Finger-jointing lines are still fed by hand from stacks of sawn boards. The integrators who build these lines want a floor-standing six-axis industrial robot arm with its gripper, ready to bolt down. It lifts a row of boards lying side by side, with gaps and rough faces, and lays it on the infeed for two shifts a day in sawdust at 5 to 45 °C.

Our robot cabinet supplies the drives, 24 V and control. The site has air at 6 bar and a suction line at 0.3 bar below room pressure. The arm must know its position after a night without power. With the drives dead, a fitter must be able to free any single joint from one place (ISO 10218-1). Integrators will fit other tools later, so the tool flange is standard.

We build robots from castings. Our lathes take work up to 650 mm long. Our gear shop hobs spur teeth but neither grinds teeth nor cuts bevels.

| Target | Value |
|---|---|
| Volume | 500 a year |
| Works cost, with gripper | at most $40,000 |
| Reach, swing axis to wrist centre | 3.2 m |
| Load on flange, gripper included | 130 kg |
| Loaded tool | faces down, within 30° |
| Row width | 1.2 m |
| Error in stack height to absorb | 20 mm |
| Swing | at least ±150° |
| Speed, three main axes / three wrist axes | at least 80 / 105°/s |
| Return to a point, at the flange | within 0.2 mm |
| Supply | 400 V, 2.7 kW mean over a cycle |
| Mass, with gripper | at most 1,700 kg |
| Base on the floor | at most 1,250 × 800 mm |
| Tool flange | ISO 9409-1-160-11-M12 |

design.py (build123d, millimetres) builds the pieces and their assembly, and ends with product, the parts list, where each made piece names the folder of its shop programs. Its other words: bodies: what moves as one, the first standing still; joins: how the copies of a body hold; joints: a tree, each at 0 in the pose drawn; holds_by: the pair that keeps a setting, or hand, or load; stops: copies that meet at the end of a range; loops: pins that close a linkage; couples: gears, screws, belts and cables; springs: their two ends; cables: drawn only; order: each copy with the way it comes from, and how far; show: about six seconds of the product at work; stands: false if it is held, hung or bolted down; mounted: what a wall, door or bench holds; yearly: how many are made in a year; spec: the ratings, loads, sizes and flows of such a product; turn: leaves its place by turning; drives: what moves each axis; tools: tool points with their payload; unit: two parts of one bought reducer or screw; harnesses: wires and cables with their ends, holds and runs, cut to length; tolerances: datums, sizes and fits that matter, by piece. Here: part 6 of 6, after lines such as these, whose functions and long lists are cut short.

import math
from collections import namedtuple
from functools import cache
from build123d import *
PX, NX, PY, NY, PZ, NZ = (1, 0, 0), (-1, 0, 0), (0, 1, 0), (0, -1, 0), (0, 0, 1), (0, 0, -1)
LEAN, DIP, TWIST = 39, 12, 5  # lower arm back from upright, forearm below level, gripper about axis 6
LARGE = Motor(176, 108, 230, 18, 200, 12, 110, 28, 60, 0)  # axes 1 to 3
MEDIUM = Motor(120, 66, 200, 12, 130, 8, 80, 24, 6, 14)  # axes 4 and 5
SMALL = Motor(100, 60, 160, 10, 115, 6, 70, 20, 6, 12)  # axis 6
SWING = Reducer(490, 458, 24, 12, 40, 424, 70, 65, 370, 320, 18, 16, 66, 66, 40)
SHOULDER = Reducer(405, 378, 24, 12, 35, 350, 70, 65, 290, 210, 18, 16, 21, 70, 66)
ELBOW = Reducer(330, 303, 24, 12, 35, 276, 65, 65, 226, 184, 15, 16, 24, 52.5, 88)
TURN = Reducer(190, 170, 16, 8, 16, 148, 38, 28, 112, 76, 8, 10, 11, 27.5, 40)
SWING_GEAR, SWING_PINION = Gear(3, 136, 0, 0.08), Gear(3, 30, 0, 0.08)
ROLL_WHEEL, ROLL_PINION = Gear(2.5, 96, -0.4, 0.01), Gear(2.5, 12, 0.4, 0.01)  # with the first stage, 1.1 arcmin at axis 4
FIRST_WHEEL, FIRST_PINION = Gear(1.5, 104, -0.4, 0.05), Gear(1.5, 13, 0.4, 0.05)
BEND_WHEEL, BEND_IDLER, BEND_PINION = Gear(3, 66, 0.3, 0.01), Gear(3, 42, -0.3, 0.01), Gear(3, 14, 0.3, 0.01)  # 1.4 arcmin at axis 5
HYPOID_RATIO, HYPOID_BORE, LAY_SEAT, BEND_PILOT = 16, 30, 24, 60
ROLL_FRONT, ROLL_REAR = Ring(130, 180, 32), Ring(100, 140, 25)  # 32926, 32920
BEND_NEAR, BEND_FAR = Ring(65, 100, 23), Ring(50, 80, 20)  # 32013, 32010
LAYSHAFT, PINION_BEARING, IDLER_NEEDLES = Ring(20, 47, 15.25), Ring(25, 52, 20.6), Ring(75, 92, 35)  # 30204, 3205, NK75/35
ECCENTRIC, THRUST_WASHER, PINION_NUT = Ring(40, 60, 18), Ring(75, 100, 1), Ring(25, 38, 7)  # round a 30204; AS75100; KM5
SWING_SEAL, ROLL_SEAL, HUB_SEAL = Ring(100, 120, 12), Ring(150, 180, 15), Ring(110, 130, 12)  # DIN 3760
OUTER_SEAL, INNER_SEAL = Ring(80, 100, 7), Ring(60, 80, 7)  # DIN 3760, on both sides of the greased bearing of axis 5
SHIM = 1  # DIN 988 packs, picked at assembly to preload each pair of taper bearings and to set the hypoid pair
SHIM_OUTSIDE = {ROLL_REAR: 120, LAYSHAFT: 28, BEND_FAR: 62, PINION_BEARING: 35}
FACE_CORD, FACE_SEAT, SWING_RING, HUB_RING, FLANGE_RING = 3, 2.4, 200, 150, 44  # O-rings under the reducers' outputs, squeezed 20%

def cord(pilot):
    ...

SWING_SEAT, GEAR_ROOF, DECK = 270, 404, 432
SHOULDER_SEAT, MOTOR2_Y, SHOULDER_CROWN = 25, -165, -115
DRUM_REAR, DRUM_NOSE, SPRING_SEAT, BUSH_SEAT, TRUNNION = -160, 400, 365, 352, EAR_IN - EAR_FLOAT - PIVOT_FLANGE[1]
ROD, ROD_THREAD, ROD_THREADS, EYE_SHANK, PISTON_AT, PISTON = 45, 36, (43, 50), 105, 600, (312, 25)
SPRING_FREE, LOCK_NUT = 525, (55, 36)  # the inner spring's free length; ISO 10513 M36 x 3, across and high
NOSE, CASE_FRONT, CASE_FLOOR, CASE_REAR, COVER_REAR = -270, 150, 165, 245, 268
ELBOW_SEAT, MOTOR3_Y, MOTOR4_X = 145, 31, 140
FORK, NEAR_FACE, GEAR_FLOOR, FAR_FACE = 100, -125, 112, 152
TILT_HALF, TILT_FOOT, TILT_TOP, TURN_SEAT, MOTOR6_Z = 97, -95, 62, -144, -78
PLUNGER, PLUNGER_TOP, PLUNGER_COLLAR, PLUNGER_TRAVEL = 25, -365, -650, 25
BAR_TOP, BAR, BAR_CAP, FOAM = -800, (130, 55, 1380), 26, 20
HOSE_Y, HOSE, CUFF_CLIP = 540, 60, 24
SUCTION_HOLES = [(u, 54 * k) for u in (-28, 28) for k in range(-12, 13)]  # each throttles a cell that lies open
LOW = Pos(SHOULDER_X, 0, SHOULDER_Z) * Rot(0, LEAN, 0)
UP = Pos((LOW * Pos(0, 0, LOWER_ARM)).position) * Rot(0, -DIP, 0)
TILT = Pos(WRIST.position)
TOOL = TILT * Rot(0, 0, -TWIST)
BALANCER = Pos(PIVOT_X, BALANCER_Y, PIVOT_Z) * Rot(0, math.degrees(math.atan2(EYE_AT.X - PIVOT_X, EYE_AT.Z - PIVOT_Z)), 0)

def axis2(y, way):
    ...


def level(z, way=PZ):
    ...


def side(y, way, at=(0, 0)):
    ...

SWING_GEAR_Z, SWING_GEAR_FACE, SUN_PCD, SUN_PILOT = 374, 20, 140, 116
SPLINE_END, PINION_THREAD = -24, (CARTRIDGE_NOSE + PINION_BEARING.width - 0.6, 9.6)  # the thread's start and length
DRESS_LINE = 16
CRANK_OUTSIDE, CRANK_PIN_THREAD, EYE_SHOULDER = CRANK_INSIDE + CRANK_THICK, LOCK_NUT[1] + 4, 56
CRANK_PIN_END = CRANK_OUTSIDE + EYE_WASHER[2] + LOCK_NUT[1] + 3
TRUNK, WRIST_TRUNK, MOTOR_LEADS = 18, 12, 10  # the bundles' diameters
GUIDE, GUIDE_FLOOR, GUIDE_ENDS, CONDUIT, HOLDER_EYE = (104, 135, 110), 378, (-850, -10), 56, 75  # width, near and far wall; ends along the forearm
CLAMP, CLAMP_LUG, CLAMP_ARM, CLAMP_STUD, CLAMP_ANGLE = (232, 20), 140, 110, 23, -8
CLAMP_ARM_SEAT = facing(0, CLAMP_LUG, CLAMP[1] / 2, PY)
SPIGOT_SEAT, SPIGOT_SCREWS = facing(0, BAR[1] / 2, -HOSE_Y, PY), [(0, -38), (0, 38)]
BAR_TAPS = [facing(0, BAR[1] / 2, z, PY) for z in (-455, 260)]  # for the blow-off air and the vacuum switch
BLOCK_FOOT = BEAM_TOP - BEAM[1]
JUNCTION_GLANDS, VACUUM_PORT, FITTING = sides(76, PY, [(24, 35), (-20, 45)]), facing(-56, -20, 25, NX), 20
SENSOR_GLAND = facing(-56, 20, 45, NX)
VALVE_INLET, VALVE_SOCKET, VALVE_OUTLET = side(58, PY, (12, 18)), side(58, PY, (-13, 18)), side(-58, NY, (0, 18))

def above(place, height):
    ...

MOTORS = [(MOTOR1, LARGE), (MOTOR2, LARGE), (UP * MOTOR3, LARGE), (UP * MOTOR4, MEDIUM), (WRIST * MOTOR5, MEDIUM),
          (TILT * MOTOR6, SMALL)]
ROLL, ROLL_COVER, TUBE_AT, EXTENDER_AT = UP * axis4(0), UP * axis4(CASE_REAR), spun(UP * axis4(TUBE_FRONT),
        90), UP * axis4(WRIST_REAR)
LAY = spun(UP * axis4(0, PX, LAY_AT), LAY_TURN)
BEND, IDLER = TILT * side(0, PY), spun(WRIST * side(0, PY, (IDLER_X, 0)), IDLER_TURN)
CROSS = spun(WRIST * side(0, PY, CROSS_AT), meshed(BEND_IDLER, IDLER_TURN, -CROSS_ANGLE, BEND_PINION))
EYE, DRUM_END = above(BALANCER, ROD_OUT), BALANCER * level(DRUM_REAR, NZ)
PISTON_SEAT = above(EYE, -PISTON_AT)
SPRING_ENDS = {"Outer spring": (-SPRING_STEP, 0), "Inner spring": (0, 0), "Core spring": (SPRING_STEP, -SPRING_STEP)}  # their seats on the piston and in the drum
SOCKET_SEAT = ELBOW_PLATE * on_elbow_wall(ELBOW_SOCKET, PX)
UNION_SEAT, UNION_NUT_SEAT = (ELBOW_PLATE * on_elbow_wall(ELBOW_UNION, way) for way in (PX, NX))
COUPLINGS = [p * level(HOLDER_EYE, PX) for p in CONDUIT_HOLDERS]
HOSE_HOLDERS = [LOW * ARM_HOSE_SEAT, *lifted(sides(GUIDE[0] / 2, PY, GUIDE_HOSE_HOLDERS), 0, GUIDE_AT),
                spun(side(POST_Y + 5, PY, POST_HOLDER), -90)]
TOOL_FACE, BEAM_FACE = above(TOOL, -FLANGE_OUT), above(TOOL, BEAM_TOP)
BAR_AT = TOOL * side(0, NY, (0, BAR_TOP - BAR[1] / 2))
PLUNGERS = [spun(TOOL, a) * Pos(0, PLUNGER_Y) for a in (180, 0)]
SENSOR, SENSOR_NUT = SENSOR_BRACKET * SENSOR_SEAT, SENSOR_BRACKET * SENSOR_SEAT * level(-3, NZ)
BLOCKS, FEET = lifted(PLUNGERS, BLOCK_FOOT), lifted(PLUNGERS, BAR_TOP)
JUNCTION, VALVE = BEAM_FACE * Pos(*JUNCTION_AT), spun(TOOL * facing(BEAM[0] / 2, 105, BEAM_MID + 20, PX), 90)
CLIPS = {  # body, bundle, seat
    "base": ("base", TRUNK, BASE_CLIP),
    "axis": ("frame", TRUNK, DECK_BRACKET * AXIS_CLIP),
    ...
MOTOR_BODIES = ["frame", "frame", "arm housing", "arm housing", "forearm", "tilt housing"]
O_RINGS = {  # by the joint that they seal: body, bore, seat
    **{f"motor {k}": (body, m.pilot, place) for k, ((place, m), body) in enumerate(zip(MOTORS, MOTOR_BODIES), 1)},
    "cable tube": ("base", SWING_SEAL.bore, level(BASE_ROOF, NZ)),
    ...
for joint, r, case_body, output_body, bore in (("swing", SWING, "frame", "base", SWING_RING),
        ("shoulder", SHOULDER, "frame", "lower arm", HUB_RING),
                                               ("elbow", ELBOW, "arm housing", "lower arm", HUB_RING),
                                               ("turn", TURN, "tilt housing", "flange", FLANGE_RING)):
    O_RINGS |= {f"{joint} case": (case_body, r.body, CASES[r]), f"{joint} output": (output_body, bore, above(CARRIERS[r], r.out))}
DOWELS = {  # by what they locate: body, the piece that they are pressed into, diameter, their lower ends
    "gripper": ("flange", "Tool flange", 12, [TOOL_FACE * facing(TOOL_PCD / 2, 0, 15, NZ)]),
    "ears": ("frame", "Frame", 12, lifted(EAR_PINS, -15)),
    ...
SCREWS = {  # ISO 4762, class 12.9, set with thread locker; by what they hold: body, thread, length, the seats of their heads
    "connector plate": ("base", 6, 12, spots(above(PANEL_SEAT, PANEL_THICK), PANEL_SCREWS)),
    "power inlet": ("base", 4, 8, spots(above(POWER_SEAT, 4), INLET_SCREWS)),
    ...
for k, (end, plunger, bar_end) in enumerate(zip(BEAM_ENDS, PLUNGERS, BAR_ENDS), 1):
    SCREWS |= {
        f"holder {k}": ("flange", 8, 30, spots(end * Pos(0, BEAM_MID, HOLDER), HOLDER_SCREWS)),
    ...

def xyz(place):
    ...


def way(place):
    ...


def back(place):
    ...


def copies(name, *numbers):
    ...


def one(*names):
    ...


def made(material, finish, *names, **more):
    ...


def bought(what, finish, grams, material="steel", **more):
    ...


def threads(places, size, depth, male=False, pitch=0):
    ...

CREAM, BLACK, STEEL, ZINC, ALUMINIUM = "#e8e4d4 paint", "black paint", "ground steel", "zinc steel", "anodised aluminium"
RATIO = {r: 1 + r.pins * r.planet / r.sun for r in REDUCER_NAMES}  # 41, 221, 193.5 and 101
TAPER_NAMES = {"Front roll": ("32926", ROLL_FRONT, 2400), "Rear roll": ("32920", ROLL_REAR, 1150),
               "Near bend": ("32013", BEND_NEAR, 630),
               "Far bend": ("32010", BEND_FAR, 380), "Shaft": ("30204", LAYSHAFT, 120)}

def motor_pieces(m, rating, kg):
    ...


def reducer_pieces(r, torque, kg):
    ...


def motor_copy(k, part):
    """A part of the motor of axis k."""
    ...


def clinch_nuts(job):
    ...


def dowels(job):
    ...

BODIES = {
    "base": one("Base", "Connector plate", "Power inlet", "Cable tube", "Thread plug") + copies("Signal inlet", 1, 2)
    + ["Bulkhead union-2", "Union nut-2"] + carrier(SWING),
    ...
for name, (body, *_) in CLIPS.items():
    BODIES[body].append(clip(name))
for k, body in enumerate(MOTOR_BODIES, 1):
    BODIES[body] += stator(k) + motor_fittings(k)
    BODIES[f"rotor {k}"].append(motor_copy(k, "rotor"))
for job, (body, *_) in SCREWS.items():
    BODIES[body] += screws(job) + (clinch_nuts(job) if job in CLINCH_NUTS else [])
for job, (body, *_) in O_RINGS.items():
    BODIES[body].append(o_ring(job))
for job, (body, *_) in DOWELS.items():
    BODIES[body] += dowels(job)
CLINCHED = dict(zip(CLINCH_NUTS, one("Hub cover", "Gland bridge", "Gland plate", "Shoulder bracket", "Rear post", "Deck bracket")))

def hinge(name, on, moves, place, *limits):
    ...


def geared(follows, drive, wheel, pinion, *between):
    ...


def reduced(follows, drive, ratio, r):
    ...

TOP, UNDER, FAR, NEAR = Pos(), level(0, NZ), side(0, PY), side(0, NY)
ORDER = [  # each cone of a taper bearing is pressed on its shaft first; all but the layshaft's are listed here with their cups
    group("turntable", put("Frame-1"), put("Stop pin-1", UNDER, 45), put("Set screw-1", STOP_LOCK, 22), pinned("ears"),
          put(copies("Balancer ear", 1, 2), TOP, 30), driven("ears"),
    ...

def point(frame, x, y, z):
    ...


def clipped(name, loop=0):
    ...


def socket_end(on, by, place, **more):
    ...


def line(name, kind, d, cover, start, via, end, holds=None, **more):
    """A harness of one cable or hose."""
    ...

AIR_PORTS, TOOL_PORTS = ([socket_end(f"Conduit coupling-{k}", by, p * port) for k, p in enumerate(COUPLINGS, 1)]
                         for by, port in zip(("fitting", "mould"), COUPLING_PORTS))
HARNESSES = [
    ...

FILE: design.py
    line("Elbow hose", "PU hose", DRESS_LINE - 1, "blue sleeve", socket_end("Bulkhead union-1", "fitting", above(UNION_SEAT, 34)),
         (820, point(UP, 168, -100, -108), point(UP, 210, -120, -18), point(UP, 110, -140, 125), "cheek",
          1050, point(UP, -300, -190, 260), point(UP, -340, -170, 450), point(UP, -400, -70, 585), point(UP, -600, -13, 490)),
         AIR_PORTS[0], {"cheek": clipped("cheek", 1)}),
    line("Elbow cable", "hybrid robot cable", DRESS_LINE - 1, "sleeve",
         socket_end("Elbow socket-1", "mould", above(SOCKET_SEAT, 106)),
         (680, point(UP, 110, -20, -140), point(UP, 135, -50, -38), point(UP, 100, -95, 113), "cheek",
          1040, point(UP, -215, -165, 250), point(UP, -300, -150, 450), point(UP, -370, -55, 565), point(UP, -600, 13, 480)),
         TOOL_PORTS[0], {"cheek": clipped("cheek")}, amps=1),
    line("Gripper hose", "PU hose", DRESS_LINE - 1, "blue sleeve", AIR_PORTS[1],
         (315, "beam", 470, point(TOOL, 85, 30, -410), point(TOOL, 105, -50, -440)),
         socket_end("Air valve-1", "fitting", VALVE * VALVE_INLET), {"beam": clipped("beam", 1)}),
    line("Gripper cable", "hybrid robot cable", DRESS_LINE - 1, "sleeve", TOOL_PORTS[1], (338, "beam", 300),
         socket_end("Junction box-1", "mould", JUNCTION * JUNCTION_GLANDS[0]), {"beam": clipped("beam")}, amps=1),
    line("Valve cable", "valve cable", 5, "white sleeve", socket_end("Junction box-1", "mould", JUNCTION * JUNCTION_GLANDS[1]),
         (260, point(TOOL, 50, -85, -440), point(TOOL, 105, -50, -510)),
         socket_end("Air valve-1", "mould", VALVE * VALVE_SOCKET), amps=0.2),
    line("Sensor cable", "sensor cable", 4, "white sleeve", socket_end("Stroke sensor-1", "mould", above(SENSOR, 36)),
         (360, point(TOOL, -130, -330, -390), point(TOOL, -100, -190, -445)),
         socket_end("Junction box-1", "mould", JUNCTION * SENSOR_GLAND), amps=0.1),
    line("Blow-off hose", "PU hose", 8, "sleeve", socket_end("Air valve-1", "fitting", VALVE * VALVE_OUTLET),
         (470, point(TOOL, 100, 330, -550)),
         socket_end("Push-in fitting-1", "fitting", above(BAR_AT * BAR_TAPS[0], FITTING))),
    line("Vacuum tube", "PU hose", 8, "sleeve", socket_end("Junction box-1", "fitting", JUNCTION * VACUUM_PORT),
         (410, point(TOOL, -110, -240, -540)),
         socket_end("Push-in fitting-2", "fitting", above(BAR_AT * BAR_TAPS[1], FITTING))),
]


def passing(body, place):
    return [body, xyz(place), way(place)]


HOSE_EYES = [p * level(HOLDER_EYE, way_) for p, way_ in zip(HOSE_HOLDERS, (PX, NX, NX, PX))]
# The corrugated wrist conduit, and the suction hose from the cell's blower, are bought ready-made.
# The hose crosses axis 1 in a loop on the floor. Both are only drawn; as on any dressed robot, the cell's program keeps within their slack
LOOSE_HOSES = [
    {"d": CONDUIT, "finish": "black rubber", "through": [passing("arm housing", COUPLINGS[0] * level(-50, NZ)),
            ["arm housing", point(UP, -1410, 0, 375)], ["forearm", point(UP, -1560, 140, 420)],
                                                         ["forearm", point(TOOL, -20, 330, 60)],
                                                         passing("flange", above(COUPLINGS[1], -50))]},
    {"d": HOSE, "finish": "#b89a6a plastic", "through": [["base", [-250, 950, HOSE / 2]], ["frame", [300, 720, 130]],
            passing("frame", HOSE_EYES[3]), ["frame", [170, 570, 690]], ["frame", [-70, 500, 690]], ["frame", [-165, 460, 816]],
            ["lower arm", point(LOW, 5, 460, 280)], ["lower arm", point(LOW, 15, 440, 480)],
            passing("lower arm", HOSE_EYES[0]), ["lower arm", point(LOW, 180, 400, 1240)],
                                                         ["arm housing", point(UP, 300, 380, 130)],
                                                         ["arm housing", point(UP, 250, 220, 420)],
                                                         *[passing("arm housing", p) for p in HOSE_EYES[1:3]],
                                                         ["arm housing", point(UP, -1110, 180, 430)],
                                                         ["arm housing", point(UP, -1510, 510, 460)],
                                                         ["flange", point(TOOL, -110, 610, -60)], ["flange", point(TOOL, -80, 500, -360)],
                                                         passing("suction bar", BAR_AT * SPIGOT_SEAT * level(50, NZ))]},
]

product = {
    "name": "Six-axis handling robot, 3.2 m reach, 130 kg, with vacuum gripper",
    "yearly": 500,
    "pieces": {
        **made("ductile iron", CREAM, "Base", "Frame", "Lower arm", "Balancer drum", "Balancer cover", "Balancer ear",
               "Arm housing", "Roll shaft", "Forearm tube", "Tilt housing"),
        **made("ductile iron", CREAM, "Rod eye", threads=threads([level(8 - EYE_SHANK, NZ)], ROD_THREAD, 39)),
        **made("aluminium A356", CREAM, "Roll gear cover", "Arm extender", "Wrist housing", "Wrist gear cover", "Wrist side cover",
               "Tilt cap", "Motor lid"),
        **made("aluminium A356", "#eeeeea paint", "Gripper spacer"),
        **made("case-hardening steel 16MnCr5", STEEL, "Swing gear", "Swing pinion", "Roll wheel", "Roll layshaft", "First wheel",
               "First pinion", "Bend wheel", "Bend idler", "Cross shaft", "Idler pin", "Idler sleeve", "Motor spline"),
        **made("steel C45", STEEL, "Cable tube", "Stop pin", "Eye spacer", "Piston", "Pinion cartridge", "Bearing cap", "Bend stub",
               "Tool flange", "Plunger rod", "Eccentric ring"),
        **made("mild steel S235", STEEL, "Drum liner"),
        **made("steel C45", "chrome", "Piston rod", threads=threads([level(44 - EYE_SHANK)], ROD_THREAD, ROD_THREADS[1] - 12,
                True) + threads([level(-PISTON_AT - 20)], ROD_THREAD, ROD_THREADS[0], True)),
        **made("steel C45", STEEL, "Crank pin", threads=threads([level(CRANK_PIN_END)], ROD_THREAD, CRANK_PIN_THREAD, True)),
        **made("steel C45", CREAM, "Pivot pin", "Balancer crank", "Turn gear housing"),
        **made("steel C45", ZINC, "Clamp arm", threads=threads([level(-3)], 12, CLAMP_STUD - 3, True)),
        **made("mild steel S235", CREAM, "Hub cover", "Connector plate", "Board cover", "Battery lid"),
        **made("mild steel S235", ZINC, "Button plate", "Board stand", "Gland bridge", "Gland plate", "Elbow bracket",
               "Bearing retainer", "Deck bracket", "Button guard", "Sensor bracket"),
        **made("mild steel S235", BLACK, "Shoulder bracket", "Rear post"),
        **made("mild steel S235", "#3a382c paint", "Hose guide"),
        **made("spring steel", "blackened steel", *SPRING_ENDS, "Plunger spring"),
        **made("aluminium 6061-T6", ALUMINIUM, "Guide post", "Plunger block", "Plunger cap", "Plunger foot", "Hose spigot"),
        **made("aluminium 6061-T6", ALUMINIUM, "Flange clamp", threads=threads([above(CLAMP_ARM_SEAT, -5)], 12, CLAMP_STUD - 2)),
        **made("aluminium 6061-T6", "#2a3a9a paint", "Plunger holder", "Bar cap"),
        **made("aluminium 6063-T6", ALUMINIUM, "Gripper beam", "Suction bar"),
        **made("foam", "black foam", "Foam mat", "Window grommet"),
        **made("rubber", "black rubber", "Cover gasket", "Button membrane", "Battery gasket", "Lid gasket", "Side gasket", "Cap gasket"),
        **made("FR4", "green", "Measurement board", "Brake board"),
        **motor_pieces(LARGE, "14 kW in intermittent duty, 40 N m, 3400 rpm, 24 A", 24),
        **motor_pieces(MEDIUM, "3.8 kW in intermittent duty, 18 N m, 2000 rpm, 7 A", 9.5),
        **motor_pieces(SMALL, "2.4 kW in intermittent duty, 7 N m, 3300 rpm, 4.4 A", 5),
        **reducer_pieces(SWING, 5000, 115), **reducer_pieces(SHOULDER, 7000, 102), **reducer_pieces(ELBOW, 4900, 57),
        **reducer_pieces(TURN, 600, 9),
        "Hypoid wheel": bought(f"hypoid reducer gear set {HYPOID_RATIO} to 1", STEEL, 1300),

        "Hypoid pinion": bought(f"hypoid reducer gear set {HYPOID_RATIO} to 1", STEEL, 250,
                                threads=threads([level(sum(PINION_THREAD))], PINION_NUT.bore, PINION_THREAD[1], True, 1.5)),
        **{f"{name} bearing {part}": bought(f"single-row taper roller bearing {b.bore} x {b.od} x {b.width} ({number})", STEEL,
                                            grams * share, "bearing steel 100Cr6")
           for name, (number, b, grams) in TAPER_NAMES.items() for part, share in (("cup", 0.35), ("cone", 0.65))},
        **{f"Eye bearing {part} ring": bought("spherical plain bearing GE50 UK-2RS, PTFE-lined and sealed, 50 x 75 x 35", STEEL, 280)
           for part in ("inner", "outer")},
        **{f"Pinion bearing {part} ring": bought("double-row angular contact ball bearing 3205, 25 x 52 x 20.6", STEEL, 90)
           for part in ("inner", "outer")},
        "Layshaft key": bought("parallel key DIN 6885 A 8 x 7 x 18", STEEL, 6),
        "Cross shaft key": bought("parallel key DIN 6885 A 8 x 7 x 32", STEEL, 13),
        "Needle bearing": bought("needle roller bearing NK75/35, 75 x 92 x 35", STEEL, 410),  # 75 kN dynamic and 170 static, for 22 rated and 44 peak
        "Thrust washer": bought("hardened thrust washer AS75100, 75 x 100 x 1", STEEL, 27),
        "Sealing washer": bought("bonded sealing washer M12, 12.7 x 20 x 1.5", ZINC, 2),
        "Pinion nut": bought("slotted lock nut KM5, M25x1.5, set with thread locker", STEEL, 30,
                             threads=threads([level(PINION_NUT.width)], PINION_NUT.bore, PINION_NUT.width, pitch=1.5)),
        "Grease nipple": bought("grease nipple DIN 71412 A M6", ZINC, 3, threads=threads([TOP], 6, 5.5, True)),
        "Pivot bush": bought("self-lubricating flanged bronze bush with graphite plugs, 60 x 70 x 25", "bronze", 320, "bronze"),
        "Rod bush": bought("self-lubricating bronze bush with graphite plugs, 45 x 55 x 35", "bronze", 230, "bronze"),
        "Rod wiper": bought("metal-cased wiper seal 45 x 55 x 7", "black rubber", 12, "rubber"),
        "Guide band": bought("piston guide strip 5.6 x 2.5, bronze-filled PTFE, cut from the roll", "bronze", 42, "PTFE", flexible=True),
        "Circlip": bought("circlip DIN 472, 75 x 2.5", "blackened steel", 22, "spring steel"),
        "Spring pin": bought("slotted spring pin ISO 8752, 6 x 40", "blackened steel", 5.5, "spring steel"),
        "Dog screw": bought("set screw with dog point ISO 4028, M10x25", "blackened steel", 11, threads=threads([TOP], 10, 20, True)),
        "Hose cuff": bought(f"hose cuff {HOSE} mm with worm-drive clip", "black rubber", 70, "rubber"),
        "Stroke sensor": bought("inductive proximity switch M12x1, 24 V, with lead", "nickel", 30, "brass",
                                threads=threads([TOP], 12, 17, True, 1)),
        "Sensor nut": bought("lock nut M12x1", "nickel", 4, "brass", threads=threads([level(4)], 12, 4, pitch=1)),
        "Plunger bush": bought("wrapped PTFE-lined bush 25 x 28 x 30", "bronze", 28),
        "Eye washer": bought("washer ISO 7092, 37 x 60 x 5", ZINC, 69),
        "Pinion washer": bought("shaft end washer 10.5 x 40 x 4", ZINC, 37),
        "Lock nut": bought("all-metal lock nut ISO 10513, M36 x 3", ZINC, 450,
                           threads=threads([level(LOCK_NUT[1])], ROD_THREAD, LOCK_NUT[1])),
        "Clinch nut": bought("self-clinching nut M6, knurled", ZINC, 3, threads=threads([level(4.1)], 6, 5.5)),
        **{f"{name} shim": bought(f"shim ring DIN 988, {b.bore} x {SHIM_OUTSIDE[b]} x {SHIM}", STEEL, grams)
           for name, b, grams in (("Roll", ROLL_REAR, 27), ("Shaft", LAYSHAFT, 2.4), ("Bend", BEND_FAR, 8),
                                  ("Pinion", PINION_BEARING, 3.7))},
        **{f"O-ring {bore}": bought(f"O-ring {bore} x {FACE_CORD if job.endswith('output') else cord(bore)}, NBR 70",
                                    "black rubber", bore / 50, "rubber") for job, (_, bore, _) in O_RINGS.items()},
        **{name: bought(f"rotary shaft seal {s.bore} x {s.od} x {s.width}, type A, fkm", "black rubber", s.bore, "rubber")
           for name, s in (("Swing seal", SWING_SEAL), ("Roll seal", ROLL_SEAL), ("Hub seal", HUB_SEAL),
                           ("Outer bend seal", OUTER_SEAL), ("Inner bend seal", INNER_SEAL))},
        "Damper": bought("rubber buffer 40 x 20 with M10 stud", "black rubber", 50, "rubber", threads=threads([TOP], 10, 10, True)),
        "Oil plug": bought("oil plug M20x1.5, coated with thread sealant", ZINC, 48, threads=threads([TOP], 20, 12, True)),
        "Drain coupling": bought("oil drain coupling M20x1.5 with dust cap", "#1c3a66 plastic", 140,
                                 threads=threads([TOP], 20, 12, True)),
        "Motor plug": bought("circular motor plug with bayonet ring", "nickel", 60, "brass"),
        "Power inlet": bought("heavy-duty bulkhead housing 16B, 500 V, 9 pins of 40 A and 24 of 10 A", "grey paint", 260, "aluminium"),
        "Signal inlet": bought("bayonet flange socket, shell size 14, 12 pins", "nickel", 30, "brass"),
        "Standoff": bought("hexagon standoff M3 x 10, male and female", "brass", 2, "brass",
                           threads=threads([TOP], 3, 6, True) + threads([level(10)], 3, 7)),
        "Battery": bought("lithium battery pack 3.6 V 17 Ah, with fuse, lead and adhesive pad", "blue plastic", 110, "plastic"),
        "Trunk gland": bought(f"split flange cable gland {TRUNK} mm", "black plastic", 90, "PA6"),
        "Wrist gland": bought(f"split flange cable gland {WRIST_TRUNK} mm", "black plastic", 95, "PA6"),
        **{f"P-clip {d}": bought(f"rubber-lined cable clip {d} mm, M6", "black rubber", d * 0.8) for _, d, _ in CLIPS.values()},
        "Elbow socket": bought("heavy-duty coupling housing 16B with gland", "#8a8f94 paint", 320, "aluminium"),
        "Elbow hood": bought("heavy-duty hood 16B with gland and levers", "#3c4046 paint", 300, "aluminium"),
        "Bulkhead union": bought("bulkhead hose union 16 mm, M20x1.5", "nickel", 110, "brass",
                                 threads=threads([TOP], 20, 32, True)),
        "Union nut": bought("lock nut M20x1.5", "nickel", 20, "brass", threads=threads([level(7)], 20, 7)),
        "Conduit holder": bought(f"hinged conduit clip {CONDUIT} mm", "black plastic", 160, "PA6"),
        "Conduit coupling": bought(f"conduit end coupling {CONDUIT} mm, air and 24 V", "#5a1c24 plastic", 260, "PA6"),
        "Hose holder": bought(f"hinged hose clip {HOSE} mm", "black plastic", 165, "PA6"),
        "Junction box": bought("sensor junction box 24 V with vacuum switch", "#d8d8d4 plastic", 380, "PC"),
        "Air valve": bought("solenoid valve 3/2, 24 V 5 W, 6 bar", "#a83232 paint", 320, "aluminium"),
        **{name: bought(f"T-slot nut for profile, slot 8, M{size}", ZINC, 11, threads=threads([level(-4)], size, 7))
           for name, size in (("Slot nut", 8), ("Clip slot nut", 6))},
        "Push-in fitting": bought("straight push-in fitting M10 for 8 mm hose, with sealing ring", "nickel", 14, "brass",
                                  threads=threads([TOP], 10, 6, True)),
        "Set screw": {"bought": "ISO4026 M10x20"},
        "Thread plug": {"bought": "ISO4026 M10x10"},  # set with thread sealant
        "Nut M8": {"bought": "ISO4032 M8"},
        "Dowel": {"bought": "ISO2338 12x30"},  # both sizes are m6, pressed into H7
        "Small dowel": {"bought": "ISO2338 8x20"},
        **{f"Screw M{size}x{length}": {"bought": f"ISO4762 M{size}x{length}", "finish": ZINC}
           for _, size, length, _ in SCREWS.values()},
    },
    # Each gear cover is centred on its housing's bores by mandrels and screwed down; the dowel holes are drilled and reamed through both,
    # the cover's are eased to a slip fit, and the two stay a pair.
    "tolerances": {"together": [["Arm housing", "Roll gear cover"], ["Wrist housing", "Wrist gear cover"]]},
    "bodies": BODIES,
    "joins": [
        *[[*one(a, b), "press"] for a, b in (
            ("Swing seal", "Frame"), ("Rod bush", "Balancer drum"), ("Rod wiper", "Balancer drum"), ("Spring pin", "Rod eye"),
            ("Eye bearing outer ring", "Rod eye"), ("First wheel", "Roll layshaft"), ("First pinion", "Medium motor rotor"),
            ("Roll seal", "Arm housing"), ("Hub seal", "Roll gear cover"),
            ("Hypoid wheel", "Cross shaft"), ("Needle bearing", "Bend idler"), ("Turn input gear", "Small motor rotor"),
            ("Outer bend seal", "Tilt housing"), ("Inner bend seal", "Tilt housing"),
            ("Pinion bearing outer ring", "Pinion cartridge"), ("Pinion bearing inner ring", "Hypoid pinion"),
            ("Front roll bearing cup", "Arm housing"), ("Front roll bearing cone", "Roll shaft"),
            ("Rear roll bearing cup", "Arm housing"), ("Rear roll bearing cone", "Roll shaft"),
            ("Near bend bearing cup", "Tilt housing"), ("Near bend bearing cone", "Bend stub"),
            ("Far bend bearing cup", "Wrist gear cover"), ("Far bend bearing cone", "Bend wheel"))],
        *[[f"Shaft bearing cup-{k}", seat, "press"]
          for k, seat in enumerate(copies("Eccentric ring", 1, 2) + one("Wrist housing", "Wrist gear cover"), 1)],
        *[[f"Shaft bearing cone-{k}", seat, "press"]
          for k, seat in enumerate(one("Roll layshaft", "Roll layshaft", "Cross shaft", "Cross shaft"), 1)],
        ["Hub seal-2", "Wrist housing-1", "press"], ["Motor spline-1", "Medium motor rotor-2", "press"],
        *[[dowel, f"{seat}-1", "press"] for job, (_, seat, *_) in DOWELS.items() for dowel in dowels(job)],
        *[[f"Pivot bush-{k}", "Balancer drum-1", "press"] for k in (1, 2)],
        *[[f"Plunger bush-{k}", f"Plunger block-{(k + 1) // 2}", "press"] for k in (1, 2, 3, 4)],
        *[[nut, sheet, "press"] for job, sheet in CLINCHED.items() for nut in clinch_nuts(job)],  # the sheet flows into a groove under the knurl
        *[[f"Motor plug-{k}", motor_copy((k + 1) // 2, "case"), "press"] for k in range(1, 11)],  # pushed on and locked by a bayonet ring
        ["Elbow hood-1", "Elbow socket-1", "press"],  # plugged in and locked by a lever
        *[[f"Conduit coupling-{k}", f"Conduit holder-{k}", "clamp"] for k in (1, 2)],
        ["Flange clamp-1", "Tool flange-1", "clamp"], ["Battery-1", "Battery lid-1", "glue"],
        ["Foam mat-1", "Suction bar-1", "glue"], ["Window grommet-1", "Frame-1", "glue"], ["Hose cuff-1", "Hose spigot-1", "clamp"],
        ["Eccentric ring-1", "Arm housing-1", "glue"], ["Eccentric ring-2", "Roll gear cover-1", "glue"],
        ["Drum liner-1", "Balancer drum-1", "glue"], ["Circlip-1", "Rod eye-1", "snap"],
    ],
    "joints": [
        hinge("swing", "base", "frame", level(SWING_SEAT), -170, 170),
        hinge("shoulder", "frame", "lower arm", axis2(SHOULDER_SEAT, NY), LEAN - 65, LEAN + 85),
        hinge("elbow", "lower arm", "arm housing", UP * side(ELBOW_SEAT, NY), -180 - LEAN - DIP, 70 - LEAN - DIP),
        hinge("roll", "arm housing", "forearm", ROLL, -300, 300),
        hinge("bend", "forearm", "tilt housing", back(BEND), -120 - 90 + DIP, 120 - 90 + DIP),
        hinge("turn", "tilt housing", "flange", above(TILT, TURN_SEAT), TWIST - 360, TWIST + 360),
        hinge("balancer", "frame", "balancer", BALANCER * FAR),
        {"name": "piston", "type": "slide", "on": "balancer", "moves": "piston", "at": xyz(EYE), "axis": way(EYE)},
        {"name": "plungers", "type": "slide", "on": "flange", "moves": "suction bar", "at": xyz(BLOCKS[0]), "axis": way(TOOL),
         "range": [0, PLUNGER_TRAVEL], "holds_by": "load"},
        hinge("swing gear", "frame", "swing gear", level(SWING_GEAR_Z)),
        hinge("layshaft", "arm housing", "layshaft", above(LAY, CASE_FLOOR)),
        hinge("idler", "forearm", "idler", back(above(IDLER, GEAR_FLOOR))),
        hinge("cross shaft", "forearm", "cross shaft", back(CROSS)),
        *[hinge(f"rotor {k}", body, f"rotor {k}", place) for k, ((place, _), body) in enumerate(zip(MOTORS, MOTOR_BODIES), 1)],
    ],
    "stops": [{"joint": "plungers", "at": 0, "between": one("Plunger cap", "Plunger block")},
              {"joint": "plungers", "at": PLUNGER_TRAVEL, "between": one("Plunger rod", "Plunger block")}],
    "loops": [{"between": ["piston", "lower arm"], "at": xyz(EYE), "axis": PY}],
    "couples": [
        reduced("swing gear", "swing", -RATIO[SWING], SWING), geared("rotor 1", "swing gear", SWING_GEAR, SWING_PINION,
                "Swing pinion", "Swing gear"),
        reduced("rotor 2", "shoulder", RATIO[SHOULDER], SHOULDER), reduced("rotor 3", "elbow", -RATIO[ELBOW], ELBOW),
        geared("layshaft", "roll", ROLL_WHEEL, ROLL_PINION, "Roll layshaft", "Roll wheel"),
        geared("rotor 4", "layshaft", FIRST_WHEEL, FIRST_PINION, "First pinion",
               "First wheel") | {"ratio": FIRST_WHEEL.teeth / FIRST_PINION.teeth},
        geared("idler", "bend", BEND_WHEEL, BEND_IDLER, "Bend idler", "Bend wheel"),
        geared("cross shaft", "idler", BEND_IDLER, BEND_PINION, "Cross shaft", "Bend idler"),
        {"follows": "rotor 5", "drive": "cross shaft", "ratio": HYPOID_RATIO, "between": one("Hypoid pinion", "Hypoid wheel"),
         "unit": True},
        reduced("rotor 6", "turn", RATIO[TURN], TURN),
    ],
    "springs": [*[{"copy": f"{name}-1", "from": ["piston", xyz(above(PISTON_SEAT, start))],
                   "to": ["balancer", xyz(above(BALANCER, SPRING_SEAT + end))]} for name, (start, end) in SPRING_ENDS.items()],
                *[{"copy": f"Plunger spring-{k}", "from": ["suction bar", xyz(above(p, PLUNGER_COLLAR))],
                   "to": ["flange", xyz(above(p, BLOCK_FOOT))]} for k, p in enumerate(PLUNGERS, 1)]],
    "drives": [{"joint": joint, "by": [motor_copy(k, "stator"), motor_copy(k, "rotor")], "rated": rated,
                "peak": (2.5 if k < 4 else 2) * rated, "speed": speed, "brake": True}
               for k, (joint, rated, speed) in enumerate((("swing", 5000, 100), ("shoulder", 7000, 90), ("elbow", 4900, 90),
                                                          ("roll", 1050, 170), ("bend", 1050, 120), ("turn", 600, 190)), 1)],
    "tools": [{"on": "Tool flange-1", "at": xyz(TOOL_FACE), "payload_kg": 130}],
    "harnesses": HARNESSES,
    "cables": LOOSE_HOSES,
    "order": ORDER,
    "show": [
        {"move": {"swing": 0, "shoulder": 52, "elbow": -26, "bend": -26}, "seconds": 1.4},
        {"move": {"plungers": 20}, "seconds": 0.3},
        {"move": {"plungers": 0, "shoulder": 30, "elbow": -40, "bend": 10}, "seconds": 0.9},
        {"move": {"swing": 100, "turn": 95, "roll": 25}, "seconds": 1.4},
        {"move": {"shoulder": 70, "elbow": -55, "bend": -15, "roll": 0}, "seconds": 1},
        {"move": {"swing": 0, "shoulder": 0, "elbow": 0, "bend": 0, "turn": 0}, "seconds": 1.6},
    ],
    "stands": False,
    "mounted": ["Base-1"],
    "spec": {"grams": 1405000 + 60000,
             "volts": 400, "watts": 2700, "mates": [["Tool flange-1", "PCD 160"]],
             "flows": [{"of": "air", "bar": 0.3, "in": xyz(BAR_AT * side(2 - BAR[1] / 2, NY, SUCTION_HOLES[0])),
                        "out": xyz(above(BAR_AT * SPIGOT_SEAT, 45)), "bore": 3}]},  # the 0.3 bar is below the room's pressure
}
